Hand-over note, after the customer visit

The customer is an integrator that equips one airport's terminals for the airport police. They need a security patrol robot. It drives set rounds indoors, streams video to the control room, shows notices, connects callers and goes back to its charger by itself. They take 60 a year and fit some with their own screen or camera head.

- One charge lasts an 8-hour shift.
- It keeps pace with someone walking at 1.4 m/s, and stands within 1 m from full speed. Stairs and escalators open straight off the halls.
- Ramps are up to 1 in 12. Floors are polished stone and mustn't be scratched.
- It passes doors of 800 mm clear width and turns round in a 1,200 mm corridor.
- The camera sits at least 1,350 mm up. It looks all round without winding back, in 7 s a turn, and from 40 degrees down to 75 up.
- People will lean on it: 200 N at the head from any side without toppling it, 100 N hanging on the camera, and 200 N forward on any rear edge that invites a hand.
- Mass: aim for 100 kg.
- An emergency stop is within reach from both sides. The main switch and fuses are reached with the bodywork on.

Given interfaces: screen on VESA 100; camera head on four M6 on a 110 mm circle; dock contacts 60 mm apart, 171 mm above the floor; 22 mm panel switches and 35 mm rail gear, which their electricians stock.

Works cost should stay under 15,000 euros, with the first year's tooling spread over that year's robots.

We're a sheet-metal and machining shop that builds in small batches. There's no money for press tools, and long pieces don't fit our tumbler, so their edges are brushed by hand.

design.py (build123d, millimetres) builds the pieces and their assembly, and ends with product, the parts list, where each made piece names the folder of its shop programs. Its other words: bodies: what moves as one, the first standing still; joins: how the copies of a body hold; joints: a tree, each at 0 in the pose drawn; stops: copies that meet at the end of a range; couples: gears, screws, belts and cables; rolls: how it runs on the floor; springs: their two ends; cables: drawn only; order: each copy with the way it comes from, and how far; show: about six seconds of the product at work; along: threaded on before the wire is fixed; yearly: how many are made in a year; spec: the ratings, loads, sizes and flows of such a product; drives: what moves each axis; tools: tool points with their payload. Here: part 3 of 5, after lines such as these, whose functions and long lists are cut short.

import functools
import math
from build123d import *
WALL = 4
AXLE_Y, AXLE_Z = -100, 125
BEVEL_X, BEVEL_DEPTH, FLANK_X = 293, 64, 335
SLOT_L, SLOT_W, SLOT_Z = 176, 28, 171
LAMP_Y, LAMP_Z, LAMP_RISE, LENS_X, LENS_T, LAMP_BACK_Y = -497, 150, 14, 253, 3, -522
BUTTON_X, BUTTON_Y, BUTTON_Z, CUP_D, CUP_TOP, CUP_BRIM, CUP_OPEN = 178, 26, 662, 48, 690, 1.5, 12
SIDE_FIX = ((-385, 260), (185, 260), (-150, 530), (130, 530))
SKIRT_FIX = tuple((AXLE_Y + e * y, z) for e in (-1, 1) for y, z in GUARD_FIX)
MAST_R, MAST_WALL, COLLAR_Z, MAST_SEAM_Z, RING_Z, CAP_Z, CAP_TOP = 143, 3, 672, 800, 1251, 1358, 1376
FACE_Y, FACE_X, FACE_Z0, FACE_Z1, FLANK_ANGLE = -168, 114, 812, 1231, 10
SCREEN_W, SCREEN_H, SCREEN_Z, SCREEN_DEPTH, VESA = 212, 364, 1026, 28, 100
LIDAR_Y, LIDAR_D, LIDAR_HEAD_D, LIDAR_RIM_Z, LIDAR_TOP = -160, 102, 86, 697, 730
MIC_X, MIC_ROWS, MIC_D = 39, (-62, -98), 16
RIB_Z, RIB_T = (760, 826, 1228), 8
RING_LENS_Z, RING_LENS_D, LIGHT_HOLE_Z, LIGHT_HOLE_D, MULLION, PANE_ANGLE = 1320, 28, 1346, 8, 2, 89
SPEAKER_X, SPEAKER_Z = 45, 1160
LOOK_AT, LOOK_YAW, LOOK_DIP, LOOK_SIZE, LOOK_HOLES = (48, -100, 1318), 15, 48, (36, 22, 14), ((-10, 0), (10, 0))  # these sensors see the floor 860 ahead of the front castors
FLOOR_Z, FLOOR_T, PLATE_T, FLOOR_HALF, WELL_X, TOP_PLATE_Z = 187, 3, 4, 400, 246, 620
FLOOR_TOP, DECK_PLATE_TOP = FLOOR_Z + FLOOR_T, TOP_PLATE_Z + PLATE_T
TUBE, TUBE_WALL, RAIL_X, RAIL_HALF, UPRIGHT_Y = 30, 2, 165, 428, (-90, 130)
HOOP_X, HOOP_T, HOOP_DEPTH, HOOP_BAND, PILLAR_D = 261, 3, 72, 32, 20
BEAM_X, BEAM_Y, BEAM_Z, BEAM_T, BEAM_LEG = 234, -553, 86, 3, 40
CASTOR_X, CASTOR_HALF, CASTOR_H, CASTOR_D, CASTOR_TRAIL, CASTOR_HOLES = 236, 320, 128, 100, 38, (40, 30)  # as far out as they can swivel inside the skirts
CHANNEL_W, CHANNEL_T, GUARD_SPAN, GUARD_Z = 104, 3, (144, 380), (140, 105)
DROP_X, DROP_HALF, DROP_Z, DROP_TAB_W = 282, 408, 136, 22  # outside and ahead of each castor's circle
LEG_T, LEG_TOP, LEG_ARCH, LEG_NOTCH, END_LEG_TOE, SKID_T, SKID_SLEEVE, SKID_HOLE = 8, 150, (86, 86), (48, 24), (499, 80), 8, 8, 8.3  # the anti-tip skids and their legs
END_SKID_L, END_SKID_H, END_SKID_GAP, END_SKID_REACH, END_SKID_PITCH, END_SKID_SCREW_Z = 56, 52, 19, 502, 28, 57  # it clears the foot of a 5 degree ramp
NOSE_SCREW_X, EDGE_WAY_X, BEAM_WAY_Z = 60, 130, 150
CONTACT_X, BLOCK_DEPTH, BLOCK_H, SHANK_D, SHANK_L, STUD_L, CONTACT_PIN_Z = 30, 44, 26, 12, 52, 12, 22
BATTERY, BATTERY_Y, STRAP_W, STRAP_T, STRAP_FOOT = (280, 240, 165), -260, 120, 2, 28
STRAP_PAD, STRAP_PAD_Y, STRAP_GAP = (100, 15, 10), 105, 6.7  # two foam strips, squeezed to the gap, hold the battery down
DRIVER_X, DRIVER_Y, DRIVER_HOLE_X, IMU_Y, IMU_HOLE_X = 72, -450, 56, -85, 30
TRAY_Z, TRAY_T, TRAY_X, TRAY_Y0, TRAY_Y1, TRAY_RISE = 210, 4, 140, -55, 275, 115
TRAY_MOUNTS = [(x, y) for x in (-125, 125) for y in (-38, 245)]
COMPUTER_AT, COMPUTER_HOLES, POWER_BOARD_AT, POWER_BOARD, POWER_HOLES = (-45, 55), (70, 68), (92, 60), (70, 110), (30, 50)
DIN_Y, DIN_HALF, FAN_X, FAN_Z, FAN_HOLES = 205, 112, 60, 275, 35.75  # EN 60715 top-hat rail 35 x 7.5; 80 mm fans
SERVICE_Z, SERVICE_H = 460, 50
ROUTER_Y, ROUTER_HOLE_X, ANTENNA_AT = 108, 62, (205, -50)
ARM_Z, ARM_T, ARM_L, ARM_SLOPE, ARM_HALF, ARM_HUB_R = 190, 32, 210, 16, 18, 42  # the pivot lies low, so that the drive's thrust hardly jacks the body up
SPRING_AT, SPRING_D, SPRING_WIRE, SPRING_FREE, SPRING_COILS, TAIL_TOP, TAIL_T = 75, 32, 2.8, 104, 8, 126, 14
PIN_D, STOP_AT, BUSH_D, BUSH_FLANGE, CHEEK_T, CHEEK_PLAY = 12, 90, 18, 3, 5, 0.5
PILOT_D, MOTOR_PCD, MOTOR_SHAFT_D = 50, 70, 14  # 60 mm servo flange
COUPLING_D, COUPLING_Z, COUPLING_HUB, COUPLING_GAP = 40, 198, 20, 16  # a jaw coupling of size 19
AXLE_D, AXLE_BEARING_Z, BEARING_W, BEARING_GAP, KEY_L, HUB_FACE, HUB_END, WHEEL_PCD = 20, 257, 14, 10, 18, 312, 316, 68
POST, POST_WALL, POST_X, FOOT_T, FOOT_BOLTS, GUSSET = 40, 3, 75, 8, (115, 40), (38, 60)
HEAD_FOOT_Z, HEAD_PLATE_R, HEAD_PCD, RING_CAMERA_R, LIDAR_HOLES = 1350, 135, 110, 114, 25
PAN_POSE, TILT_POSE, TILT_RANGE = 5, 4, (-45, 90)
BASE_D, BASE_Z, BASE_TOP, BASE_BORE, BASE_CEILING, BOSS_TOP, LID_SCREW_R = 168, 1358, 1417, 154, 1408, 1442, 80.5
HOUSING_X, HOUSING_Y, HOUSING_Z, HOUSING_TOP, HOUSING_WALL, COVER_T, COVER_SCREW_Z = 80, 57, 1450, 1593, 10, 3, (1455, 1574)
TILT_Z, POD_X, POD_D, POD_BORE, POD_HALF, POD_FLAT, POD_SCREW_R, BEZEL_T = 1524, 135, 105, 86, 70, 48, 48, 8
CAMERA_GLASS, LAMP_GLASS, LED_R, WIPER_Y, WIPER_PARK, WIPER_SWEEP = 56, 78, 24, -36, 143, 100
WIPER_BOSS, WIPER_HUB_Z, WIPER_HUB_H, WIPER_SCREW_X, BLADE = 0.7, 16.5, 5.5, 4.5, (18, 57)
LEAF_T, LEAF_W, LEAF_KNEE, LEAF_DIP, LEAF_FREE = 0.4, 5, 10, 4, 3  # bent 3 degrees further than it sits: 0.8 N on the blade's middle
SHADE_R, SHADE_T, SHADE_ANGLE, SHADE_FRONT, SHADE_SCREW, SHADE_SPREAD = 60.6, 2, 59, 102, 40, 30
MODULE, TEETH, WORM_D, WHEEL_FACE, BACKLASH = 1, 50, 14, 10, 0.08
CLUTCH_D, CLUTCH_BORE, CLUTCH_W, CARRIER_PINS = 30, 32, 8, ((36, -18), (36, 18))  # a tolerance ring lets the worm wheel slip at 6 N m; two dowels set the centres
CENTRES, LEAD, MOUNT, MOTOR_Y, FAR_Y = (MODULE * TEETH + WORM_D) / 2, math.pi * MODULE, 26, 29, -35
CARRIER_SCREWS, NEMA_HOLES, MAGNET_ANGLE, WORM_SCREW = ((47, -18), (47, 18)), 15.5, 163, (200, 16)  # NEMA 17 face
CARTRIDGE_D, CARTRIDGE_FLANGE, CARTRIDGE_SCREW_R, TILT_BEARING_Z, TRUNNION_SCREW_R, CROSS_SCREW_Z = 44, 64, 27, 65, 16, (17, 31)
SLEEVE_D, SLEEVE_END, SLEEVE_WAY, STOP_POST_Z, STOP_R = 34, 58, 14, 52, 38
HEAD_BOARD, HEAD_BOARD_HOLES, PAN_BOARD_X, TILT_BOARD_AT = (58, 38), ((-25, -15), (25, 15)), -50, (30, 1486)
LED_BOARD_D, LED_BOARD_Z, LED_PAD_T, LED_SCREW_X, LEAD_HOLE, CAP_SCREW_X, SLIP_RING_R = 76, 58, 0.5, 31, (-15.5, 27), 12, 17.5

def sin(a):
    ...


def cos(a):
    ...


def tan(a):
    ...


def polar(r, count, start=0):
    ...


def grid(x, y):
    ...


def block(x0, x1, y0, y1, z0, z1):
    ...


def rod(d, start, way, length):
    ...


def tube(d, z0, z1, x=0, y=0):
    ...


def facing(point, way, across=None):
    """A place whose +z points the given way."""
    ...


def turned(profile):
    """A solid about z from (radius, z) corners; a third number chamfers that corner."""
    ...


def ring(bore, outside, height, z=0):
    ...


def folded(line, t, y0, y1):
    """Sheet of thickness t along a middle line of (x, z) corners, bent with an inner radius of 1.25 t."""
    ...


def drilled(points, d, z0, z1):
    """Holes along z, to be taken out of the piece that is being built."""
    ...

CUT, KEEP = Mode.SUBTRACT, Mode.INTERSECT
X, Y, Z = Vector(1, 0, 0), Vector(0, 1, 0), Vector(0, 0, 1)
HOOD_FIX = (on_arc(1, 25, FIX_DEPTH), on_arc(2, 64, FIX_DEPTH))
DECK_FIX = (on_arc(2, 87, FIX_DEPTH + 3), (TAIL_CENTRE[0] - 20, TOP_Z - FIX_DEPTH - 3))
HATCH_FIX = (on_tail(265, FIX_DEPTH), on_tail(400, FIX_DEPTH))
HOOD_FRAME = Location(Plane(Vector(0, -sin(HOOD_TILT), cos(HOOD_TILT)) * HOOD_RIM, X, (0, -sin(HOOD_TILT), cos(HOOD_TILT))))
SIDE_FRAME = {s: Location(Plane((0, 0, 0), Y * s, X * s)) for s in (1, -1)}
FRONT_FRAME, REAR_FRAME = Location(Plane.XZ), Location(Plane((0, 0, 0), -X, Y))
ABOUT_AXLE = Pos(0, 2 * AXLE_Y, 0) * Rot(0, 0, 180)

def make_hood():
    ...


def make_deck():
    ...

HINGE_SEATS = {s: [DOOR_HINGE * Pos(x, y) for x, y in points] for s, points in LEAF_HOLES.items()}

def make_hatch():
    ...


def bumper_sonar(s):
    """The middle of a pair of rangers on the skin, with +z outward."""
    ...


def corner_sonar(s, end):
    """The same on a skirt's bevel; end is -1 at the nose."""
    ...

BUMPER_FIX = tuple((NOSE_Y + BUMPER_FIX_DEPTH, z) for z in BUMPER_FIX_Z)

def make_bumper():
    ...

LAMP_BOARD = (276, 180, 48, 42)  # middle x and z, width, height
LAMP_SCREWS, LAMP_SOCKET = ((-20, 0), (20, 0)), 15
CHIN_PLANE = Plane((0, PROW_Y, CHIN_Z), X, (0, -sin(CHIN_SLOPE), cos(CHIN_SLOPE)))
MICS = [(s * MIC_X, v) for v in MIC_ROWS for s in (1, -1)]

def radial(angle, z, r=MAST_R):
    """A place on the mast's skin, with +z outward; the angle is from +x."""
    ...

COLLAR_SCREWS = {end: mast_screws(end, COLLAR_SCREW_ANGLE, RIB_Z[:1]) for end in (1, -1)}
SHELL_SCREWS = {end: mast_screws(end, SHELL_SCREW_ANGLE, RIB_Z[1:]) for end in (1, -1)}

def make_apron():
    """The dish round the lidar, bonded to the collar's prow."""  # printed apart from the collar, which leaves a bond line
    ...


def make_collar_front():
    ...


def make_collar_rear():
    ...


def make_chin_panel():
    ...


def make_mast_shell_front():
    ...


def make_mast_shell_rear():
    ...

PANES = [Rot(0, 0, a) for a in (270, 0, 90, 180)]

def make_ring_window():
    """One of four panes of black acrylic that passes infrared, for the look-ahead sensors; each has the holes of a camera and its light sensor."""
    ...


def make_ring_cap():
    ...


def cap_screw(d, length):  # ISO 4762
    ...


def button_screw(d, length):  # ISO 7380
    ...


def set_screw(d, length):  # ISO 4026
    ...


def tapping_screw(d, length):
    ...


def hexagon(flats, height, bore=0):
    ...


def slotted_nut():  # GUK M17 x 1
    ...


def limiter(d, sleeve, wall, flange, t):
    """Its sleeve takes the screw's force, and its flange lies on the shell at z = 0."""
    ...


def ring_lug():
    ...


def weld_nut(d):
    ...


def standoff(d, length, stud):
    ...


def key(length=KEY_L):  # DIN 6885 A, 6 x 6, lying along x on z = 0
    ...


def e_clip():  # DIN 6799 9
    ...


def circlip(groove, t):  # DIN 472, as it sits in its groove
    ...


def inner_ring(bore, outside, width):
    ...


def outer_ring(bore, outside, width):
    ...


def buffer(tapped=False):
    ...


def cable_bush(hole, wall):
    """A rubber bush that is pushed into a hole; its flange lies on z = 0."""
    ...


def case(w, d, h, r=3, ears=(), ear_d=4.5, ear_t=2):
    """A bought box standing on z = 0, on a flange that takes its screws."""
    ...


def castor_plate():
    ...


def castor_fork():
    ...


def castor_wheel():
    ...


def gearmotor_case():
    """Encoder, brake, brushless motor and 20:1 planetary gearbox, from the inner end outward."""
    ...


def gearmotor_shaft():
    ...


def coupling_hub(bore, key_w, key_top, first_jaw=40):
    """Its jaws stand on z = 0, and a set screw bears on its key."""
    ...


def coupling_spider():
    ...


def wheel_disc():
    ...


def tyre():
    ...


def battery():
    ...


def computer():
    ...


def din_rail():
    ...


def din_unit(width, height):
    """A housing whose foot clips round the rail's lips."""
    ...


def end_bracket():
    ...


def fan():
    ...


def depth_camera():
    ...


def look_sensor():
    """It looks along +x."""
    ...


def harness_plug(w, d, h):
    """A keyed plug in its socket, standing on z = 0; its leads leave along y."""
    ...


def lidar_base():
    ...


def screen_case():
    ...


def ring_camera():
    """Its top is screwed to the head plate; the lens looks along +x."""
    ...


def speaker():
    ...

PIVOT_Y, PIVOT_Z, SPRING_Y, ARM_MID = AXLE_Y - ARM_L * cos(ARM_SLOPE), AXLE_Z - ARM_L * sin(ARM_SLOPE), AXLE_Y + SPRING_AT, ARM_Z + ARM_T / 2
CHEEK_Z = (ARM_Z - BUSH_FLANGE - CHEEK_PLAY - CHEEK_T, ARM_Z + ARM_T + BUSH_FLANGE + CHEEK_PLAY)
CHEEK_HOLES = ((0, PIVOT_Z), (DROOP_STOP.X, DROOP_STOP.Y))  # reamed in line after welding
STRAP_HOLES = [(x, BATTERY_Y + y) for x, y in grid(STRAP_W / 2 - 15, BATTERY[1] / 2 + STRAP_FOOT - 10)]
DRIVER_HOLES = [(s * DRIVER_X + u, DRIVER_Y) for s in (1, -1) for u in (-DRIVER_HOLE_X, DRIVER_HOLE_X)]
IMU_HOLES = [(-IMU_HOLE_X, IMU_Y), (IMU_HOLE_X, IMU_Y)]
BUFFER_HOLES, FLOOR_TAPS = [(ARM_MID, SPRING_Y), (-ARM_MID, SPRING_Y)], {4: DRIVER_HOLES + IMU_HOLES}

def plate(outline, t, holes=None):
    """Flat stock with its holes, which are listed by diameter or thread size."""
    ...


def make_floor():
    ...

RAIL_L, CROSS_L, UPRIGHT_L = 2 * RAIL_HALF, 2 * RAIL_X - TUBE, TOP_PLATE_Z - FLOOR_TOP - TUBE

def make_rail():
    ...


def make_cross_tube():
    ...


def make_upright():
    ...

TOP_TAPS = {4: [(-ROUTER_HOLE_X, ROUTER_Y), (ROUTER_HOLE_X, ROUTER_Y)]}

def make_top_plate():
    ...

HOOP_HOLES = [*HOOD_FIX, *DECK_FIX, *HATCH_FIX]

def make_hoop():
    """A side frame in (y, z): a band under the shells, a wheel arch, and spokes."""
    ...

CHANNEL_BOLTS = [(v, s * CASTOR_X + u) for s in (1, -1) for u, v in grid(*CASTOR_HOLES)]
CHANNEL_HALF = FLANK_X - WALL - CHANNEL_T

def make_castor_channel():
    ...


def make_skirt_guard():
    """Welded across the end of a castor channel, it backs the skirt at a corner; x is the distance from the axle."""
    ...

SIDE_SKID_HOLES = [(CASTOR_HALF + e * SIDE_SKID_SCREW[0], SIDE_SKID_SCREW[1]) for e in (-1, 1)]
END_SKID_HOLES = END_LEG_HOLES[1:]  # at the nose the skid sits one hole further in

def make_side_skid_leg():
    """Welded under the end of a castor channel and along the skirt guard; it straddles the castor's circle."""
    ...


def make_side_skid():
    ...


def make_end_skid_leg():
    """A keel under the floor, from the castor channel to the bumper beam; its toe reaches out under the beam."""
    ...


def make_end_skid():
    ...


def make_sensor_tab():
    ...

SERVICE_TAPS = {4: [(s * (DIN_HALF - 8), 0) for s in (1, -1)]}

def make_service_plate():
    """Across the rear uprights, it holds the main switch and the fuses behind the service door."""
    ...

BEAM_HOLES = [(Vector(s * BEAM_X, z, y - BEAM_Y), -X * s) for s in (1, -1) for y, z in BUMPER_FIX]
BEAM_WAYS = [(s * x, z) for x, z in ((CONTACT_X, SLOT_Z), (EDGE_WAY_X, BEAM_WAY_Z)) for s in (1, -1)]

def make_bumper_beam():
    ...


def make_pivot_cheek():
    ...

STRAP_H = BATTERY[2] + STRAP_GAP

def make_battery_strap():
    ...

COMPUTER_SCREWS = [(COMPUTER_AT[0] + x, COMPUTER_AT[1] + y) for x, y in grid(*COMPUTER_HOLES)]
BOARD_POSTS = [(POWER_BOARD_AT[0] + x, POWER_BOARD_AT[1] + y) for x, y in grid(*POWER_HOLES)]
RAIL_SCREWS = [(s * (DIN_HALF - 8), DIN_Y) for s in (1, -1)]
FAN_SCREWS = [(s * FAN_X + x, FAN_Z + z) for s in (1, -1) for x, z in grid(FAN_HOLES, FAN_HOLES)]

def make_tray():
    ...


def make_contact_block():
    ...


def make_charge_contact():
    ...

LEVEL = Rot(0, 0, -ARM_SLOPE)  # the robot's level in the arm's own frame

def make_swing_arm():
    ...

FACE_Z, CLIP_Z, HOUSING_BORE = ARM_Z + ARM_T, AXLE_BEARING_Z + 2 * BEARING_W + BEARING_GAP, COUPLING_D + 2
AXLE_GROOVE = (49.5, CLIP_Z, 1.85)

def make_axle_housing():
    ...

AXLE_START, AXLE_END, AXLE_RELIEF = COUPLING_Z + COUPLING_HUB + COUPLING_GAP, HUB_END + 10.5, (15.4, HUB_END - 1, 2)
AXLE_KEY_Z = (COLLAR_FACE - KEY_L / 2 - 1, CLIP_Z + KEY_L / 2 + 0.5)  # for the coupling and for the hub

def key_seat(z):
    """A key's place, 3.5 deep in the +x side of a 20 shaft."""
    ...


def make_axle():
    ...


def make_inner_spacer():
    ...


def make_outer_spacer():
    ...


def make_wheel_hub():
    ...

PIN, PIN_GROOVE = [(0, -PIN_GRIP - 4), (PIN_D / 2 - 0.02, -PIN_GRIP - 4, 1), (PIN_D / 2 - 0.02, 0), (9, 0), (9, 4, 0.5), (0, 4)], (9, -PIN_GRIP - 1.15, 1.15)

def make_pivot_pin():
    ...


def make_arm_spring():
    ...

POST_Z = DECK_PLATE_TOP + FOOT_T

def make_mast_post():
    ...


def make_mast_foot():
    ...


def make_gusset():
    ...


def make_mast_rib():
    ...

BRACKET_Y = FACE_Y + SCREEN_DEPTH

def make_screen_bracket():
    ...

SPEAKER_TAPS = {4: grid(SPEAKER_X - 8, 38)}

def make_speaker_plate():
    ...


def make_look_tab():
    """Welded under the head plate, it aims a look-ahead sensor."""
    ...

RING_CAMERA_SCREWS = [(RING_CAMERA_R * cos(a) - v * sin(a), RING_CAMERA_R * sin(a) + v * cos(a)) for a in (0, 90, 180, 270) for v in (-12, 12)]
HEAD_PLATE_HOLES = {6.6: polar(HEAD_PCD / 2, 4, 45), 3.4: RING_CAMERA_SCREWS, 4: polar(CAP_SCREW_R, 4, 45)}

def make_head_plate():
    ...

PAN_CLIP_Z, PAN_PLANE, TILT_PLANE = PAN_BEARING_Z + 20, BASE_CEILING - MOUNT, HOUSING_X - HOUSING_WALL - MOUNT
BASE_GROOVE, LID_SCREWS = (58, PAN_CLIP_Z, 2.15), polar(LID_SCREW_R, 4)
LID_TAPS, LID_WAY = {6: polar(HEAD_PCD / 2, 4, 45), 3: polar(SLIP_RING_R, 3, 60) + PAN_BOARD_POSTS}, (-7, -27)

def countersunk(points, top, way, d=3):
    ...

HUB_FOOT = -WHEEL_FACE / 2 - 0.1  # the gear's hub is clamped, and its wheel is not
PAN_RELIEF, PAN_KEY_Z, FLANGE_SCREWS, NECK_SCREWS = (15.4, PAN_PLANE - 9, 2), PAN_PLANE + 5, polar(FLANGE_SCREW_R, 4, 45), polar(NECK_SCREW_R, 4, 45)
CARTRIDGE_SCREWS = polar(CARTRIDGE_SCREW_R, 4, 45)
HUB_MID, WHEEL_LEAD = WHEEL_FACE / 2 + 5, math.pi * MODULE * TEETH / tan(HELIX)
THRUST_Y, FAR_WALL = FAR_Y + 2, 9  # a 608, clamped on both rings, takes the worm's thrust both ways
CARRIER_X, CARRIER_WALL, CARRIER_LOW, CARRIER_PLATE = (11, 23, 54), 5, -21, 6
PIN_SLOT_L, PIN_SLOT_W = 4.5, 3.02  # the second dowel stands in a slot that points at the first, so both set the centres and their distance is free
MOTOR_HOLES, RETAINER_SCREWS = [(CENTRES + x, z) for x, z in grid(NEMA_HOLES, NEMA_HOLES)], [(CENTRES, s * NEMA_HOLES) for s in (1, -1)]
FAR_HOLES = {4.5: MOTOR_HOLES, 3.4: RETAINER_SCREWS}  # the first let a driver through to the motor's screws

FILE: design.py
def carrier_outline():
    with BuildSketch() as outline:
        a, b, c = CARRIER_X
        Polygon((a, FAR_Y), (c, FAR_Y), (c, MOTOR_Y), (a, MOTOR_Y), (a, MOTOR_Y - CARRIER_WALL), (b, MOTOR_Y - CARRIER_WALL), (b, FAR_Y + FAR_WALL), (a, FAR_Y + FAR_WALL), align=None)
        fillet([v for v in outline.vertices() if v.X == b], 5.5)
    return outline.sketch


def pin_slot():
    with BuildSketch() as slot:
        with Locations(CARRIER_PINS[1]):
            SlotOverall(PIN_SLOT_L, PIN_SLOT_W, rotation=90)
    return slot.sketch


def make_worm_carrier():
    a, _, c = CARRIER_X
    with BuildPart() as carrier:
        extrude(Plane.XY.offset(MOUNT) * carrier_outline(), CARRIER_LOW - MOUNT)
        add(block(a, c, FAR_Y + FAR_WALL, MOTOR_Y - CARRIER_WALL, CARRIER_LOW, MOUNT - CARRIER_PLATE), mode=CUT)
        add([rod(22, (CENTRES, MOTOR_Y, 0), -Y, MOTOR_Y - THRUST_Y), rod(18, (CENTRES, FAR_Y, 0), Y, FAR_WALL)], mode=CUT)  # 22 H7: the motor's pilot and the bearing
        add([rod(3.4, (x, MOTOR_Y, z), -Y, CARRIER_WALL) for x, z in MOTOR_HOLES] + drilled(CARRIER_SCREWS, 4, MOUNT - CARRIER_PLATE, MOUNT), mode=CUT)
        add(drilled(CARRIER_PINS[:1], 3, MOUNT - CARRIER_PLATE, MOUNT), mode=CUT)
        extrude(Plane.XY.offset(MOUNT) * pin_slot(), -CARRIER_PLATE, mode=CUT)
        add([rod(d, (x, FAR_Y, z), Y, FAR_WALL) for d, points in FAR_HOLES.items() for x, z in points], mode=CUT)
    return carrier.part


RETAINER_TAPS = {3: [(0, z) for _, z in RETAINER_SCREWS]}


def make_bearing_retainer():
    with BuildSketch() as outline:
        RectangleRounded(25, 39, 3)
        Circle(9, mode=CUT)
    return plate(outline.sketch, 3, RETAINER_TAPS)


CARTRIDGE = [(16.5, TILT_BEARING_Z - 3), (CARTRIDGE_D / 2 - 0.02, TILT_BEARING_Z - 3, 0.8), (CARTRIDGE_D / 2 - 0.02, HOUSING_X - 4), (CARTRIDGE_FLANGE / 2, HOUSING_X - 4), (CARTRIDGE_FLANGE / 2, HOUSING_X),
             (18.495, HOUSING_X, 0.4), (18.495, TILT_BEARING_Z), (16.5, TILT_BEARING_Z)]  # 37 N7 for a 6904 and its seal


def make_bearing_cartridge():
    with BuildPart() as cartridge:
        add(turned(CARTRIDGE))
        add([hole & tube(80, HOUSING_X - 4, HOUSING_X) for hole in countersunk(CARTRIDGE_SCREWS, HOUSING_X, 1)], mode=CUT)
    return cartridge.part


POD_SEAT, TILT_KEY_Z, TRUNNION_SCREWS = POD_X - POD_FLAT, TILT_PLANE + 4, polar(TRUNNION_SCREW_R, 4, 45)
JOURNAL_D = 19.97  # f6: the trunnions slide into their 6904 bearings by hand, as the sleeve leaves no room for an anvil; retaining compound locks the inner rings
TRUNNION = [(5, 8), (JOURNAL_D / 2, 8, 0.8), (JOURNAL_D / 2, TILT_BEARING_Z + 9), (12.5, TILT_BEARING_Z + 9, 0.4), (12.5, HOUSING_X + 1), (21, HOUSING_X + 1), (21, POD_SEAT),
            (7.98, POD_SEAT), (7.98, POD_SEAT + 3, 0.5), (5, POD_SEAT + 3)]


def make_trunnion():
    with BuildPart() as trunnion:
        add(turned(TRUNNION))
        add([key_seat(TILT_KEY_Z - KEY_L) * key(3 * KEY_L), *[rod(5, (0, 0, z), -X, 11) for z in CROSS_SCREW_Z]], mode=CUT)
        add([*drilled(TRUNNION_SCREWS, 3.4, HOUSING_X + 1, POD_SEAT), *drilled(TRUNNION_SCREWS, 6, HOUSING_X + 1, HOUSING_X + 4.2)], mode=CUT)
    return trunnion.part


SLEEVE_START = -HUB_FOOT - TILT_PLANE
SLEEVE = [(10, SLEEVE_START, 0.5), (SLEEVE_D / 2, SLEEVE_START), (SLEEVE_D / 2, SLEEVE_END), (10, SLEEVE_END, 0.5)]


def make_tilt_sleeve():
    with BuildPart() as sleeve:
        add(turned(SLEEVE))
        add([rod(5.5, (0, 0, s * z), -X * s, SLEEVE_D) for s in (1, -1) for z in CROSS_SCREW_Z] + [rod(5.98, (0, 0, STOP_POST_Z), -X, SLEEVE_D), rod(SLEEVE_WAY, (0, 0, 0), -Y, SLEEVE_D)], mode=CUT)
    return sleeve.part


POD_TUBE = [(POD_BORE / 2, -POD_HALF, 0.8), (POD_D / 2, -POD_HALF), (POD_D / 2, POD_HALF), (POD_BORE / 2, POD_HALF, 0.8)]
POD_SCREWS, POD_PAD = polar(POD_SCREW_R, 6, 30), 25
SHADE_FIX = [(90 + a, z) for a, z in grid(SHADE_SPREAD, SHADE_SCREW)]  # angle and place along the pod; blind holes

SHADE_SEATS = [radial(a, z, POD_D / 2) for a, z in SHADE_FIX]


def make_pod_tube():
    with BuildPart() as pod:
        add(turned(POD_TUBE))
        add([block(POD_FLAT, POD_D, -POD_D, POD_D, -POD_PAD, POD_PAD), rod(16, (0, 0, 0), X, POD_D), *[rod(3, (30, y, z), X, 30) for y, z in TRUNNION_SCREWS]], mode=CUT)
        for s in (1, -1):
            add([rod(3, (x, y, s * POD_HALF), -Z * s, 9) for x, y in POD_SCREWS], mode=CUT)
        add([place * tube(3, -5, 1) for place in SHADE_SEATS], mode=CUT)
    return pod.part


SPIGOT_Z, POD_GROOVE, BEZEL_FACE = POD_HALF - 7, (POD_BORE - 3.2, POD_HALF - 5, 2.7), POD_HALF + BEZEL_T  # for an O-ring 82 x 2


def end_profile(glass, t=BEZEL_T):
    """A pod's end; a window's glass lies flush in its face."""
    inside = [(glass / 2 + 0.1, POD_HALF + t), (glass / 2 + 0.1, POD_HALF + t - 3), (glass / 2 - 2, POD_HALF + t - 3)] if glass else [(0, POD_HALF + t)]
    return [(inside[-1][0], SPIGOT_Z), (POD_BORE / 2 - 0.05, SPIGOT_Z, 0.5), (POD_BORE / 2 - 0.05, POD_HALF), (POD_D / 2, POD_HALF), (POD_D / 2, POD_HALF + t, 1.2), *inside]


def pod_end(glass, holes):
    d, z, width = POD_GROOVE
    with BuildPart() as end:
        add(turned(end_profile(glass)))
        add([ring(d, POD_BORE, width, z), *drilled(POD_SCREWS, 3.4, POD_HALF, BEZEL_FACE), *[tube(d, SPIGOT_Z, BEZEL_FACE, x, y) for d, x, y in holes]], mode=CUT)
    return end.part


WIPER_HOLE, CAP_HOLES = [(3.2, 0, WIPER_Y)], [(4.5, s * CAP_SCREW_X, 0) for s in (1, -1)]
WIPER_SEAL, WIPER_STOP_R, WIPER_STOP_DEPTH = (4.6, 2), 4.6, 4.5  # a seat for an O-ring 3 x 1 in front of the motor's boss; a pin under the arm's hub ends its sweep
WIPER_STOP = (-WIPER_STOP_R * cos(WIPER_PARK - WIPER_SWEEP / 2), WIPER_Y - WIPER_STOP_R * sin(WIPER_PARK - WIPER_SWEEP / 2))


def make_camera_bezel():
    with BuildPart() as bezel:
        add(pod_end(CAMERA_GLASS, WIPER_HOLE))
        add([tube(WIPER_SEAL[0], SPIGOT_Z, SPIGOT_Z + WIPER_SEAL[1], y=WIPER_Y), tube(1.98, BEZEL_FACE - WIPER_STOP_DEPTH, BEZEL_FACE, *WIPER_STOP)], mode=CUT)
    return bezel.part


def make_lamp_bezel():
    return pod_end(LAMP_GLASS, [])


def make_pod_cap():
    return pod_end(0, CAP_HOLES)


def make_sunshade():
    with BuildPart() as shade:
        with BuildSketch(Plane.XY.offset(-POD_HALF)):
            with BuildLine():
                CenterArc((0, 0), SHADE_R + SHADE_T / 2, 90 - SHADE_ANGLE, 2 * SHADE_ANGLE)
            trace(line_width=SHADE_T)
        extrude(amount=POD_HALF + SHADE_FRONT)
        add([place * tube(3.4, 0, 15) for place in SHADE_SEATS], mode=CUT)
    return shade.part


# The sled's x runs forward from the rear cap, its z up from under the camera
SLED_T, SLED_DROP = 4, 32
SLED_LINE = [(SLED_T / 2, SLED_DROP + 10), (SLED_T / 2, SLED_T / 2), (SPIGOT_Z + 30, SLED_T / 2)]
SLED_TAPS = [Vector(0, s * CAP_SCREW_X, SLED_DROP) for s in (1, -1)]


def make_camera_sled():
    with BuildPart() as sled:
        add(folded(SLED_LINE, SLED_T, -22, 22))
        add(drilled([(SPIGOT_Z + z, 0) for z in (-20, 20)], 3.4, 0, SLED_T) + [rod(4, at, X, SLED_T) for at in SLED_TAPS], mode=CUT)
    return sled.part


SINK_TOP = LED_BOARD_Z - LED_PAD_T
HEAT_SINK = [(0, -SPIGOT_Z), (19, -SPIGOT_Z, 0.5), (19, SINK_TOP - 8), (LED_BOARD_D / 2 + 1, SINK_TOP - 8), (LED_BOARD_D / 2 + 1, SINK_TOP, 0.5), (0, SINK_TOP)]
LED_SCREWS = [(LED_SCREW_X, 0), (-LED_SCREW_X, 0)]


def make_heat_sink():
    with BuildPart() as sink:
        add(turned(HEAT_SINK))
        add([*drilled(LED_SCREWS, 3, 0, LED_BOARD_Z), tube(6, 0, LED_BOARD_Z, *LEAD_HOLE), *[tube(4, -SPIGOT_Z, 10 - SPIGOT_Z, x) for _, x, _ in CAP_HOLES]], mode=CUT)
    return sink.part


def wiper_seat():
    return tube(3.2, -1, 7) - block(1.1, 2, -2, 2, -1, 7)


def make_wiper_hub():
    with BuildPart() as hub:
        add(tube(14, 0, WIPER_HUB_H))
        with BuildSketch():
            SlotArc(CenterArc((0, 0), WIPER_STOP_R, 183 - WIPER_SWEEP / 2, WIPER_SWEEP - 6), 2.5)
        extrude(amount=2.5, mode=CUT)
        add([wiper_seat(), tube(1.8, 0, WIPER_HUB_H, WIPER_SCREW_X)], mode=CUT)
    return hub.part


LEAF_START, LEAF_END, LEAF_R = -4, sum(BLADE) / 2 + 3.5, 5 * LEAF_T
LEAF_LINE = [(LEAF_START, LEAF_T / 2), (LEAF_KNEE, LEAF_T / 2), (LEAF_END, LEAF_T / 2 - (LEAF_END - LEAF_KNEE) * tan(LEAF_DIP))]


@functools.cache
def make_wiper_arm():
    """A leaf spring; the blade rocks on its tip."""
    with BuildPart() as arm:
        with BuildSketch(Plane.XZ):
            with BuildLine():
                FilletPolyline(*LEAF_LINE, radius=LEAF_R + LEAF_T / 2)
            trace(line_width=LEAF_T)
        extrude(amount=LEAF_W / 2, both=True)
        add([wiper_seat(), tube(2.3, -1, 1, WIPER_SCREW_X)], mode=CUT)
    return arm.part


def wiper_blade():
    """Rubber on a steel spine, with a clip at its middle."""
    glass, middle, top = BEZEL_FACE - SPIGOT_Z, sum(BLADE) / 2, WIPER_HUB_Z + WIPER_HUB_H
    with BuildPart() as blade:
        add([block(*BLADE, -0.5, 0.5, glass - 0.1, glass + 2), block(*BLADE, -1.2, 1.2, glass + 2, glass + 3.5), block(middle - 2, middle + 2, -3.3, 3.3, glass + 3.5, top - 0.5)])
        add(Pos(0, 0, top) * make_wiper_arm(), mode=CUT)
    return blade.part


def board(outline, holes):
    return plate(outline, 1.6, holes)


def board_outline(w, h):
    with BuildSketch() as outline:
        Rectangle(w, h)
    return outline.sketch


def make_power_board():
    return board(board_outline(*POWER_BOARD), {3.2: grid(*POWER_HOLES)})


def make_head_board():
    return board(board_outline(*HEAD_BOARD), {3.2: HEAD_BOARD_HOLES})


def make_lamp_board():
    return board(board_outline(*LAMP_BOARD[2:]), {3.2: LAMP_SCREWS})


def illuminator_disc(t):
    with BuildSketch() as outline:
        Circle(LED_BOARD_D / 2)
    return plate(outline.sketch, t, {3.2: LED_SCREWS, 6: [LEAD_HOLE]})


def make_illuminator_board():
    return illuminator_disc(1.6)


# ---------------------------------------------------------------- where the copies stand; of a pair, the first is on the +x side or at the nose
SIDES, ENDS, HERE = (1, -1), (-1, 1), Location()
BOTH_ENDS = (HERE, ABOUT_AXLE)
DRIVE = [facing((0, AXLE_Y, AXLE_Z), X * s, Y) for s in SIDES]
ACROSS = Location(Plane.YZ)


def at(points, z, place=HERE, way=1):
    """Screws and the like on a level face, heads up or down."""
    return [place * facing((x, y, z), Z * way, X) for x, y in points]


def outward(points, x):
    return [facing((s * x, y, z), X * s) for s in SIDES for y, z in points]


def inward(points, x):
    return [facing((s * x, y, z), -X * s, Y) for s in SIDES for y, z in points]


def each(frames, *places):
    return [frame * place for frame in frames for place in places]


def at_corners(x, t):
    """Plates of thickness t that stand along the flanks, their inner face at x."""
    return [facing((s * (x + t * (s * e < 0)), AXLE_Y, 0), X * e, Y * e) for s in SIDES for e in ENDS]


CASTORS = [Pos(s * CASTOR_X, AXLE_Y + e * CASTOR_HALF, CASTOR_H) for e in ENDS for s in SIDES]
FORKS = each(CASTORS, Rot(0, 0, -90))
CASTOR_BOLTS = each(CASTORS, *at(grid(*CASTOR_HOLES), -3, way=-1))
CHANNELS = [Pos(0, AXLE_Y + e * CASTOR_HALF, CASTOR_H) * Rot(0, 0, 90) for e in ENDS]
BEAMS = each(BOTH_ENDS, Pos(0, BEAM_Y, 0) * REAR_FRAME)
GUARDS, SIDE_LEGS = at_corners(CHANNEL_HALF, CHANNEL_T), at_corners(CHANNEL_HALF - LEG_T, LEG_T)
SIDE_SKIDS = [facing((s * CHANNEL_HALF, AXLE_Y + (e - s) * CASTOR_HALF, 0), X * s, Y * s) for s in SIDES for e in ENDS]  # the sunk screws face outward
END_LEGS = [facing((-e * LEG_T / 2, AXLE_Y, 0), X * e, Y * e) for e in ENDS]
END_SKIDS = [leg * Pos(x, 0, LEG_T) for leg, x in zip(END_LEGS, (-END_SKID_PITCH, 0))]
SKID_SEATS = outward([(AXLE_Y + e * y, z) for e in ENDS for y, z in SIDE_SKID_HOLES], CHANNEL_HALF + SKID_T) + each(END_SKIDS, *at(END_SKID_HOLES, SKID_T))
WELD_NUTS = {8: each(CHANNELS, *at(CHANNEL_BOLTS, CHANNEL_T)) + at(grid(*FOOT_BOLTS), TOP_PLATE_Z, way=-1) + inward(SIDE_FIX, HOOP_X - HOOP_T),
             6: at(STRAP_HOLES + TRAY_MOUNTS, FLOOR_Z, way=-1) + at(BUFFER_HOLES, FLOOR_TOP),
             5: inward(HOOP_HOLES, HOOP_X - HOOP_T) + each(BEAMS, *[facing(point + way * BEAM_T, way, Y) for point, way in BEAM_HOLES]) + inward(SKIRT_FIX, CHANNEL_HALF)}
SENSOR_TABS = [Pos(s * DROP_X, AXLE_Y + e * DROP_HALF, DROP_Z) * Rot(0, 0, 90 + 90 * e) for e in ENDS for s in SIDES]
DROP_SENSORS = each(SENSOR_TABS, facing((0, 0, 0), -Z))
CROSS_TUBES = [Pos(-CROSS_L / 2, y, z) * ACROSS for ys, z in (([AXLE_Y + e * (RAIL_HALF - TUBE / 2 - 5) for e in ENDS], FLOOR_TOP + TUBE / 2), (UPRIGHT_Y, TOP_PLATE_Z - TUBE / 2)) for y in ys]
PINS = [facing((s * CHEEK_Z[0], PIVOT_Y + y, z), -X * s, Z) for s in SIDES for y, z in CHEEK_HOLES]
ARMS = [Pos(x, AXLE_Y, AXLE_Z) * ACROSS * LEVEL.inverse() for x in (ARM_Z, -FACE_Z)]
BUSHES = each(ARMS, facing((-ARM_L, 0, 0), -Z), facing((-ARM_L, 0, ARM_T), Z))
BUFFERS = [facing((s * ARM_MID, SPRING_Y, z), Z * way) for s in SIDES for z, way in ((TAIL_TOP, 1), (FLOOR_Z, -1))]
AXLE_BEARINGS = each(DRIVE, Pos(0, 0, AXLE_BEARING_Z), Pos(0, 0, CLIP_Z - BEARING_W))
SPACERS = each(DRIVE, Pos(0, 0, AXLE_BEARING_Z + BEARING_W))
MOTOR_HUBS, AXLE_HUBS = each(DRIVE, Pos(0, 0, AXLE_START - COUPLING_GAP)), each(DRIVE, facing((0, 0, AXLE_START), -Z, X))
MOTOR_SCREWS = each(DRIVE, *at(polar(MOTOR_PCD / 2, 4, 45), FACE_Z + 8))
WHEEL_BOLTS = each(DRIVE, *at(polar(WHEEL_PCD / 2, 4, 45), HUB_FACE + 4))
NOSES = each(BOTH_ENDS, facing((0, BEAM_Y, SLOT_Z), -Y, X))
NOSE_SCREWS = each(NOSES, *at([(NOSE_SCREW_X, 0), (-NOSE_SCREW_X, 0)], -BEAM_T, way=-1))
CONTACTS = at([(CONTACT_X, 0), (-CONTACT_X, 0)], BLOCK_DEPTH, NOSES[1])
CONTACT_LUGS = [contact * facing((0, 0, -SHANK_L), -Z, X * s) for contact, s in zip(CONTACTS, SIDES)]
EDGE_PLUGS = each(BOTH_ENDS, Pos(EDGE_WAY_X, BEAM_Y, 117) * FRONT_FRAME)
TRAY_TOP = TRAY_Z + TRAY_T
DIN = Pos(0, DIN_Y, TRAY_TOP)
CONTACTOR_X, RELAY_X, CONVERTER_X, BRACKET_X = -71.5, -14, (38, 73), (-97.5, 92.5)
SERVICE_PLATE = Pos(0, UPRIGHT_Y[1] + TUBE / 2, SERVICE_Z) * REAR_FRAME
SERVICE_DIN = SERVICE_PLATE * Pos(0, 0, FLOOR_T)
BREAKER_X, FUSE_X, BRAKE_RELAY_X, RESERVE_X, CIRCUIT_FUSE_X, SERVICE_BRACKET_X = 55, 27, 8, -38, (-83.5, 82.5), (-96, 95)  # as seen from behind
CASE_SCREWS = at(DRIVER_HOLES + IMU_HOLES, FLOOR_TOP + 2) + at(COMPUTER_SCREWS, TRAY_TOP + 2) + at(RAIL_SCREWS, TRAY_TOP + 1) + at(TOP_TAPS[4], DECK_PLATE_TOP + 2) + at(SERVICE_TAPS[4], 1, SERVICE_DIN)
FANS = [facing((s * FAN_X, TRAY_Y1, FAN_Z), Y, X) for s in SIDES]
FAN_BOLTS = [facing((x, TRAY_Y1 + 25, z), Y) for x, z in FAN_SCREWS]
GUSSETS = [facing((s * POST_X - e * PLATE_T / 2, e * POST / 2, POST_Z), X * e, Y * e) for s in SIDES for e in ENDS]
SCREEN = Pos(0, FACE_Y, SCREEN_Z) * FRONT_FRAME
SPEAKER_PLATE = Pos(0, POST / 2, SPEAKER_Z) * REAR_FRAME
RING_CAMERAS = each(PANES, Pos(RING_CAMERA_R, 0, RING_LENS_Z))
LIGHT_SENSORS = each(PANES, radial(0, LIGHT_HOLE_Z))
LOOKS = [facing((s * LOOK_AT[0], *LOOK_AT[1:]), (-cos(LOOK_YAW), -s * sin(LOOK_YAW), 0), (s * sin(LOOK_YAW), -cos(LOOK_YAW), 0)) for s in SIDES]
LOOK_SENSORS = each(LOOKS, Rot(0, 0, -LOOK_DIP))
HEAD_PLUG = facing((POST_X - POST / 2, 0, 900), -X, Y)
BUTTONS = [Pos(s * BUTTON_X, BUTTON_Y, BUTTON_Z) for s in SIDES]
GROMMETS = outward(HOOD_FIX, HOOP_X) + outward(DECK_FIX, HOOP_X) + outward(HATCH_FIX, HOOP_X) + each(BOTH_ENDS, *outward(BUMPER_FIX, BEAM_X))
PANEL_SCREWS = each(GROMMETS, Pos(0, 0, 12))
PILLARS, FLANK_SEATS = outward(SIDE_FIX, HOOP_X), outward(SKIRT_FIX + SIDE_FIX, FLANK_X)
HINGE_SCREWS = HINGE_SEATS[1] + HINGE_SEATS[-1]
HINGE_WASHERS = each(HINGE_SCREWS, facing((0, 0, -WALL - 0.1), -Z))
SONARS = each(BOTH_ENDS, bumper_sonar(1), bumper_sonar(-1)) + [corner_sonar(s, e) for s in SIDES for e in ENDS]
LAMP_BOARDS = [Pos(s * LAMP_BOARD[0], LAMP_BACK_Y + 1.6, LAMP_BOARD[1]) * FRONT_FRAME for s in SIDES]
LAMP_BOARD_SCREWS = each(LAMP_BOARDS, *at(LAMP_SCREWS, 0, way=-1))
MAST_SEATS = COLLAR_SCREWS[-1] + COLLAR_SCREWS[1] + SHELL_SCREWS[-1] + SHELL_SCREWS[1]

HEAD = Rot(0, 0, PAN_POSE)
PAN_SHAFT_AT = HEAD * Rot(0, 0, 180)
CHEEKS = [HEAD * Pos(0, 0, TILT_Z) * SIDE_FRAME[s] for s in SIDES]
TILT = HEAD * Pos(0, 0, TILT_Z) * Rot(-TILT_POSE, 0, 0)
TRUNNIONS = [TILT * SIDE_FRAME[s] for s in SIDES]
LAMP_POD, CAMERA_POD = PODS = [TILT * Pos(s * POD_X, 0, 0) * FRONT_FRAME for s in SIDES]
POD_CAPS = [TILT * Pos(s * POD_X, 0, 0) * REAR_FRAME for s in SIDES]
GEARING = [Pos(0, 0, PAN_PLANE), HEAD * facing((-TILT_PLANE, 0, TILT_Z), -X, Y)]  # pan, tilt
WORM_WHEELS = [frame * Rot(0, 0, 180 + a) for frame, a in zip(GEARING, (PAN_POSE, TILT_POSE))]
WORMS = [frame * facing((CENTRES, 0, 0), Y, -X) * Rot(0, 0, -TEETH * a) for frame, a in zip(GEARING, (PAN_POSE, TILT_POSE))]
STEPPERS = each(GEARING, facing((CENTRES, MOTOR_Y, 0), -Y, X))
STEPPER_SCREWS = each(STEPPERS, *at(grid(NEMA_HOLES, NEMA_HOLES), CARRIER_WALL))
WORM_BEARINGS = each(GEARING, facing((CENTRES, THRUST_Y, 0), Y, X))
WORM_WASHERS = each(WORMS, facing((0, 0, THRUST_Y), -Z))
WORM_SET_SCREWS = each(WORMS, radial(*WORM_SCREW, 5))
MAGNETS = each(WORM_WHEELS, radial(MAGNET_ANGLE, HUB_MID, 17.8))
CARRIER_DOWELS = [frame * facing((x, y, MOUNT + wall), -Z) for frame, wall in zip(GEARING, (BASE_TOP - BASE_CEILING, HOUSING_WALL)) for x, y in CARRIER_PINS]
CAMERA_PLUG = HEAD * Pos(0, -33, HOUSING_Z + HOUSING_WALL)
HEAD_BOARDS = [Pos(PAN_BOARD_X, 0, BASE_Z + 10) * Rot(0, 0, 90), HEAD * Pos(TILT_BOARD_AT[0], HOUSING_Y - 8, TILT_BOARD_AT[1]) * FRONT_FRAME]
STANDOFFS = at(BOARD_POSTS, TRAY_TOP) + each(HEAD_BOARDS, *at(HEAD_BOARD_HOLES, -8))
SMALL_SCREWS = each(STANDOFFS, Pos(0, 0, 9.6)) + at(LED_SCREWS, LED_BOARD_Z + 1.6, LAMP_POD)
CAP_SEALS = each(POD_CAPS, *at([h[1:] for h in CAP_HOLES], BEZEL_FACE))
COVER_SCREWS = [HEAD * facing((0, e * (HOUSING_Y + COVER_T), z), Y * e) for e in ENDS for z in COVER_SCREW_Z]
CROSS_SCREWS = each(TRUNNIONS, *[facing((-SLEEVE_D / 2, 0, z), -X) for z in CROSS_SCREW_Z])
POD_ENDS = PODS + POD_CAPS
BEZEL_SCREWS = each(POD_ENDS, *at(POD_SCREWS, BEZEL_FACE))
SHADE_SPACERS = each(PODS, *SHADE_SEATS)
SHADE_SCREWS = each(SHADE_SPACERS, Pos(0, 0, SHADE_R + SHADE_T - POD_D / 2))
WIPER = CAMERA_POD * Pos(0, WIPER_Y, SPIGOT_Z)
WIPER_ARM = WIPER * Rot(0, 0, WIPER_PARK)
WIPER_LEAF = WIPER_ARM * Pos(0, 0, WIPER_HUB_Z + WIPER_HUB_H)
SCREWS = {  # places of the screws that the order of assembly drives
    "Castor bolt": CASTOR_BOLTS, "Motor screw": MOTOR_SCREWS, "Wheel bolt": WHEEL_BOLTS, "Nose screw": NOSE_SCREWS, "Strap screw": at(STRAP_HOLES, FLOOR_TOP + STRAP_T),
    "Tray screw": at(TRAY_MOUNTS, TRAY_TOP), "Case screw": CASE_SCREWS, "Fan screw": FAN_BOLTS, "Mast bolt": at(grid(*FOOT_BOLTS), POST_Z),
    "Lidar screw": at(grid(LIDAR_HOLES, LIDAR_HOLES), DECK_PLATE_TOP, Pos(0, LIDAR_Y), -1), "Screen screw": at(grid(VESA / 2, VESA / 2), -SCREEN_DEPTH - PLATE_T, SCREEN, -1),
    "Speaker screw": at(SPEAKER_TAPS[4], PLATE_T + 2, SPEAKER_PLATE), "Ring camera screw": at(RING_CAMERA_SCREWS, HEAD_FOOT_Z), "Cap screw": at(HEAD_PLATE_HOLES[4], HEAD_FOOT_Z - FOOT_T, way=-1),
    "Head bolt": at(LID_TAPS[6], HEAD_FOOT_Z - FOOT_T, way=-1), "Panel screw": PANEL_SCREWS, "Flank screw": each(FLANK_SEATS, Pos(0, 0, 1)), "Lamp screw": LAMP_BOARD_SCREWS, "Mast screw": each(MAST_SEATS, Pos(0, 0, 0.6)),
    "Stepper screw": STEPPER_SCREWS, "Worm set screw": WORM_SET_SCREWS, "Small screw": SMALL_SCREWS, "Pan carrier screw": at(CARRIER_SCREWS, BASE_TOP),
    "Tilt carrier screw": at(CARRIER_SCREWS, MOUNT + HOUSING_WALL - 4.4, GEARING[1]), "Lid screw": at(LID_SCREWS, HEAD_FOOT_Z, way=-1), "Slip ring screw": at(LID_TAPS[3][:3], HEAD_FOOT_Z - 2.4, way=-1),
    "Neck screw": at(FLANGE_SCREWS, HOUSING_Z - 2.6, HEAD, -1) + at(NECK_SCREWS, HOUSING_Z - 4, HEAD, -1), "Cover screw": COVER_SCREWS, "Cartridge screw": each(CHEEKS, *at(CARTRIDGE_SCREWS, HOUSING_X)),
    "Trunnion screw": each(TRUNNIONS, *at(TRUNNION_SCREWS, HOUSING_X + 4.2, way=-1)), "Cross screw": CROSS_SCREWS, "Bezel screw": BEZEL_SCREWS, "Shade screw": SHADE_SCREWS,
    "Pod cap screw": each(CAP_SEALS, Pos(0, 0, 1)), "Camera screw": [CAMERA_POD * facing((0, -SLED_DROP, z), -Y) for z in (-20, 20)],
    "Retainer screw": each(GEARING, *[facing((x, FAR_Y, z), -Y) for x, z in RETAINER_SCREWS]), "Wheel set screw": [WORM_WHEELS[1] * radial(0, HUB_MID, 18.5)],
    "Axle set screw": each(AXLE_HUBS, radial(0, -COUPLING_HUB / 2, 18.5)), "Motor set screw": each(MOTOR_HUBS, radial(0, -COUPLING_HUB / 2, 15)),
    "Look screw": [place for sensor, s in zip(LOOK_SENSORS, SIDES) for place in at(LOOK_HOLES, -s * LOOK_SIZE[2] / 2, sensor, -s)],
    "Skid screw": each(SKID_SEATS, Pos(0, 0, 1)), "Hinge screw": each(HINGE_SCREWS, Pos(0, 0, 1)), "Wiper screw": at([(WIPER_SCREW_X, 0)], LEAF_T, WIPER_LEAF)}


def copies(places, piece):
    return [place * piece for place in places]


if __name__ == "__main__":
    assembly = Compound(children=[
        Pos(0, 0, FLOOR_Z) * make_floor(),  # Floor-1
        *copies([facing((s * RAIL_X, AXLE_Y - RAIL_HALF, FLOOR_TOP + TUBE / 2), Y, X) for s in SIDES], make_rail()),  # Rail
        *copies(CROSS_TUBES, make_cross_tube()),  # Cross tube
        *copies([Pos(s * RAIL_X, y, FLOOR_TOP + TUBE) for s in SIDES for y in UPRIGHT_Y], make_upright()),  # Upright
        Pos(0, 0, TOP_PLATE_Z) * make_top_plate(),  # Top plate-1
        *copies([Pos(x, 0, 0) * ACROSS for x in (HOOP_X - HOOP_T, -HOOP_X)], make_hoop()),  # Hoop
        *copies(CHANNELS, make_castor_channel()),  # Castor channel
        *copies(GUARDS, make_skirt_guard()),  # Skirt guard
        *copies(SIDE_LEGS, make_side_skid_leg()),  # Side skid leg
        *copies(END_LEGS, make_end_skid_leg()),  # End skid leg
        *copies(SENSOR_TABS, make_sensor_tab()),  # Sensor tab
        SERVICE_PLATE * make_service_plate(),  # Service plate-1
        *copies(BEAMS, make_bumper_beam()),  # Bumper beam
        *copies(each(BEAMS, *at(BEAM_WAYS, BEAM_T)), cable_bush(16, BEAM_T)),  # Cable bush
        *copies([Pos(s * x - CHEEK_T * (s < 0), PIVOT_Y, 0) * ACROSS for s in SIDES for x in CHEEK_Z], make_pivot_cheek()),  # Pivot cheek
        *copies(WELD_NUTS[8], weld_nut(8)),  # Weld nut M8
        *copies(WELD_NUTS[6], weld_nut(6)),  # Weld nut M6
        *copies(WELD_NUTS[5], weld_nut(5)),  # Weld nut M5
        *copies(CASTORS, castor_plate()),  # Castor plate
        *copies(FORKS, castor_fork()),  # Castor fork
        *copies(FORKS, castor_wheel()),  # Castor wheel
        *copies(SCREWS["Castor bolt"], cap_screw(8, 14)),  # Castor bolt
        *copies(SIDE_SKIDS, make_side_skid()),  # Side skid
        *copies(END_SKIDS, make_end_skid()),  # End skid
        *copies(SKID_SEATS, limiter(5, SKID_SLEEVE, SKID_T, 16, 1)),  # Skid limiter
        *copies(SCREWS["Skid screw"], button_screw(5, 16)),  # Skid screw
        *copies(DROP_SENSORS, turned([(0, -28), (6, -28), (6, 0), (9, 0), (9, 10, 1), (0, 10)])),  # Drop sensor

        *copies(each(SENSOR_TABS, Pos(0, 0, CHANNEL_T)), hexagon(18, 6, 12)),  # Sensor nut
        *copies(ARMS, make_swing_arm()),  # Swing arm
        *copies(BUSHES, turned([(PIN_D / 2 + 0.02, -9), (BUSH_D / 2 + 0.02, -9, 0.4), (BUSH_D / 2 + 0.02, 0), (12, 0), (12, BUSH_FLANGE), (PIN_D / 2 + 0.02, BUSH_FLANGE)])),  # Pivot bush
        *copies(PINS, make_pivot_pin()),  # Pivot pin
        *copies(each(PINS, Pos(0, 0, PIN_GROOVE[1] + 0.025)), e_clip()),  # Pin clip
        *copies(BUFFERS, buffer()),  # Bump stop
        *copies(BUFFERS[::2], make_arm_spring()),  # Arm spring
        *copies(DRIVE, make_axle_housing()),  # Axle housing
        *copies(AXLE_BEARINGS, outer_ring(AXLE_D, 47, BEARING_W)),  # Axle bearing outer
        *copies(AXLE_BEARINGS, inner_ring(AXLE_D, 47, BEARING_W)),  # Axle bearing inner
        *copies(SPACERS, make_inner_spacer()),  # Inner spacer
        *copies(SPACERS, make_outer_spacer()),  # Outer spacer
        *copies(each(DRIVE, Pos(0, 0, CLIP_Z + 0.02)), circlip(AXLE_GROOVE[0], 1.75)),  # Axle circlip
        *copies(DRIVE, make_axle()),  # Axle
        *copies(DRIVE, gearmotor_case()),  # Gearmotor
        *copies(DRIVE, gearmotor_shaft()),  # Gearmotor shaft
        *copies(SCREWS["Motor screw"], cap_screw(5, 50)),  # Motor screw
        *copies(MOTOR_HUBS, coupling_hub(MOTOR_SHAFT_D, 5, 9)),  # Coupling motor hub
        *copies(MOTOR_HUBS, coupling_spider()),  # Coupling spider
        *copies(AXLE_HUBS, coupling_hub(AXLE_D, 6, 12.5, 100)),  # Coupling axle hub
        *copies(SCREWS["Motor set screw"], set_screw(5, 6)),  # Motor set screw
        *copies(SCREWS["Axle set screw"], set_screw(5, 6)),  # Axle set screw
        *copies(each(DRIVE, *map(key_seat, AXLE_KEY_Z)), key()),  # Axle key
        *copies(DRIVE, make_wheel_hub()),  # Wheel hub
        *copies(each(DRIVE, Pos(0, 0, HUB_END)), slotted_nut()),  # Axle nut
        *copies(DRIVE, wheel_disc()),  # Wheel disc
        *copies(DRIVE, tyre()),  # Tyre
        *copies(SCREWS["Wheel bolt"], cap_screw(8, 14)),  # Wheel bolt
        NOSES[0] * depth_camera(),  # Depth camera-1
        NOSES[1] * make_contact_block(),  # Contact block-1
        *copies(CONTACTS, make_charge_contact()),  # Charge contact
        *copies(each(CONTACTS, facing((0, -BLOCK_H / 2, CONTACT_PIN_Z - BLOCK_DEPTH), Y)), ring(1.8, 3.04, BLOCK_H)),  # Contact pin
        *copies(CONTACT_LUGS, ring_lug()),  # Contact lug
        *copies(each(CONTACT_LUGS, Pos(0, 0, 1)), turned([(3.2, 0.3), (6, 0), (6, 1.5), (3.2, 1.8)])),  # Contact washer
        *copies(each(CONTACT_LUGS, Pos(0, 0, 2.8)), hexagon(10, 5.2, 6)),  # Contact nut
        *copies(EDGE_PLUGS, harness_plug(12, 30, 16)),  # Edge plug
        *copies(SCREWS["Nose screw"], cap_screw(4, 12)),  # Nose screw
        Pos(0, BATTERY_Y, FLOOR_TOP) * battery(),  # Battery-1
        *copies([facing((s * (RAIL_X - TUBE / 2), BATTERY_Y, FLOOR_TOP + TUBE / 2), -X * s, Y) for s in SIDES], block(-100, 100, -10, 10, 0, 10)),  # Battery pad
        Pos(0, BATTERY_Y, FLOOR_TOP) * Rot(0, 0, 90) * make_battery_strap(),  # Battery strap-1
        *copies([Pos(0, BATTERY_Y + s * STRAP_PAD_Y, FLOOR_TOP + STRAP_H) for s in SIDES], Box(*STRAP_PAD, align=(Align.CENTER, Align.CENTER, Align.MAX))),  # Strap pad
        *copies(SCREWS["Strap screw"], cap_screw(6, 12)),  # Strap screw
        *copies([Pos(s * DRIVER_X, DRIVER_Y, FLOOR_TOP) for s in SIDES], case(100, 70, 34, 2, [(DRIVER_HOLE_X, 0), (-DRIVER_HOLE_X, 0)])),  # Motor driver
        Pos(0, IMU_Y, FLOOR_TOP) * (case(47, 40, 24, 3, [(IMU_HOLE_X, 0), (-IMU_HOLE_X, 0)]) + tube(10, 24, 30)),  # Inertial sensor-1
        *copies(at(TRAY_MOUNTS, FLOOR_TOP), buffer(True)),  # Tray mount
        Pos(0, 0, TRAY_Z) * Rot(0, 0, 90) * make_tray(),  # Tray-1
        *copies(SCREWS["Tray screw"], cap_screw(6, 10)),  # Tray screw
        Pos(*COMPUTER_AT, TRAY_TOP) * computer(),  # Computer-1
        Pos(*POWER_BOARD_AT, TRAY_TOP + 8) * make_power_board(),  # Power board-1
        *copies([DIN, SERVICE_DIN], din_rail()),  # Top-hat rail
        DIN * Pos(CONTACTOR_X, 0) * din_unit(45, 85),  # Drive contactor-1
        DIN * Pos(RELAY_X, 0) * din_unit(67.5, 110),  # Safety relay-1
        DIN * Pos(CONVERTER_X[0], 0) * din_unit(32, 100),  # Converter 24 V-1
        DIN * Pos(CONVERTER_X[1], 0) * din_unit(32, 100),  # Converter 12 V-1
        SERVICE_DIN * Pos(BREAKER_X, 0) * (din_unit(36, 75) + block(-16, 16, 4, 10, 75, 85)),  # Main switch-1
        SERVICE_DIN * Pos(FUSE_X, 0) * din_unit(18, 75),  # Head fuse-1
        *copies([SERVICE_DIN * Pos(x, 0) for x in CIRCUIT_FUSE_X], din_unit(18, 75)),  # Circuit fuse
        SERVICE_DIN * Pos(BRAKE_RELAY_X, 0) * din_unit(18, 90),  # Brake relay-1
        SERVICE_DIN * Pos(RESERVE_X, 0) * din_unit(72, 90),  # Release battery-1
        *copies([rail * Pos(x, 0) for rail, xs in ((DIN, BRACKET_X), (SERVICE_DIN, SERVICE_BRACKET_X)) for x in xs], end_bracket()),  # End bracket
        *copies(FANS, fan()),  # Fan
        *copies(SCREWS["Fan screw"], cap_screw(4, 30)),  # Fan screw
        Pos(0, ROUTER_Y, DECK_PLATE_TOP) * case(110, 70, 28, 3, [(ROUTER_HOLE_X, 0), (-ROUTER_HOLE_X, 0)]),  # Router-1
        *copies([Pos(s * ANTENNA_AT[0], ANTENNA_AT[1], DECK_PLATE_TOP) for s in SIDES], turned([(0, 0), (22, 0), (22, 12, 5), (0, 12)])),  # Antenna
        *copies(SCREWS["Case screw"], button_screw(4, 6)),  # Case screw
        *copies(STANDOFFS, standoff(3, 8, 3)),  # Standoff
        *copies(SCREWS["Small screw"], button_screw(3, 6)),  # Small screw
        Pos(0, 0, DECK_PLATE_TOP) * make_mast_foot(),  # Mast foot-1
        *copies([Pos(s * POST_X, 0, POST_Z) for s in SIDES], make_mast_post()),  # Mast post
        *copies(GUSSETS, make_gusset()),  # Gusset
        *copies([Pos(0, 0, z - RIB_T / 2) for z in RIB_Z], make_mast_rib()),  # Mast rib
        Pos(0, BRACKET_Y, SCREEN_Z) * REAR_FRAME * make_screen_bracket(),  # Screen bracket-1
        SPEAKER_PLATE * make_speaker_plate(),  # Speaker plate-1
        Pos(0, 0, HEAD_FOOT_Z - FOOT_T) * make_head_plate(),  # Head plate-1
        *copies([look * Pos(0, 0, s * (LOOK_SIZE[2] + PLATE_T) / 2 - PLATE_T / 2) for look, s in zip(LOOKS, SIDES)], make_look_tab()),  # Look tab
        *copies(LOOK_SENSORS, look_sensor()),  # Look sensor
        *copies(SCREWS["Look screw"], button_screw(3, 20)),  # Look screw
        HEAD_PLUG * harness_plug(36, 50, 18),  # Head plug-1
        *copies(SCREWS["Mast bolt"], cap_screw(8, 20)),  # Mast bolt
        Pos(0, LIDAR_Y) * lidar_base(),  # Lidar-1
        *copies(SCREWS["Lidar screw"], cap_screw(4, 16)),  # Lidar screw
        SCREEN * screen_case(),  # Screen-1
        SCREEN * block(-93, 93, -161, 165, -2, 0),  # Screen panel-1
        *copies(SCREWS["Screen screw"], cap_screw(4, 12)),  # Screen screw
        *copies(at([(s * (SPEAKER_X - 8), 0) for s in SIDES], PLATE_T, SPEAKER_PLATE), speaker()),  # Speaker
        *copies(SCREWS["Speaker screw"], button_screw(4, 6)),  # Speaker screw
        *copies(RING_CAMERAS, ring_camera()),  # Ring camera
        *copies(SCREWS["Ring camera screw"], button_screw(3, 14)),  # Ring camera screw
        HERE * make_ring_cap(),  # Ring cap-1
        *copies(PANES, make_ring_window()),  # Ring window
        *copies(LIGHT_SENSORS, turned([(0, -6.5), (3.95, -6.5), (3.95, 0, 0.3), (2.8, 0), (2.8, -0.8), (1.5, -0.2), (0, 0)])),  # Light sensor
        *copies(SCREWS["Cap screw"], tapping_screw(3.5, 19)),  # Cap screw
        HERE * make_collar_front(),  # Collar front-1
        HERE * make_apron(),  # Apron-1
        HERE * make_collar_rear(),  # Collar rear-1
        CHIN_PLANE.location * Pos(0, 0, -2) * make_chin_panel(),  # Chin panel-1
        *copies(at(MICS, 0, CHIN_PLANE.location), turned([(0, -8), (MIC_D / 2, -8), (MIC_D / 2, 0), (MIC_D / 2 + 1.5, 0), (MIC_D / 2 + 1.5, 1.5, 0.8), (6, 1.5), (5, -1), (0, -1)])),  # Microphone
        FRONT_FRAME * make_mast_shell_front(),  # Mast shell front-1
        HERE * make_mast_shell_rear(),  # Mast shell rear-1
        *copies(MAST_SEATS, limiter(4, 5.5, MAST_WALL, 9, 0.6)),  # Mast limiter
        *copies(SCREWS["Mast screw"], button_screw(4, 12)),  # Mast screw
        HOOD_FRAME * make_hood(),  # Hood-1
        HERE * make_deck(),  # Deck-1
        REAR_FRAME * make_hatch(),  # Hatch-1
        *copies(each(BOTH_ENDS, FRONT_FRAME), make_bumper()),  # Bumper
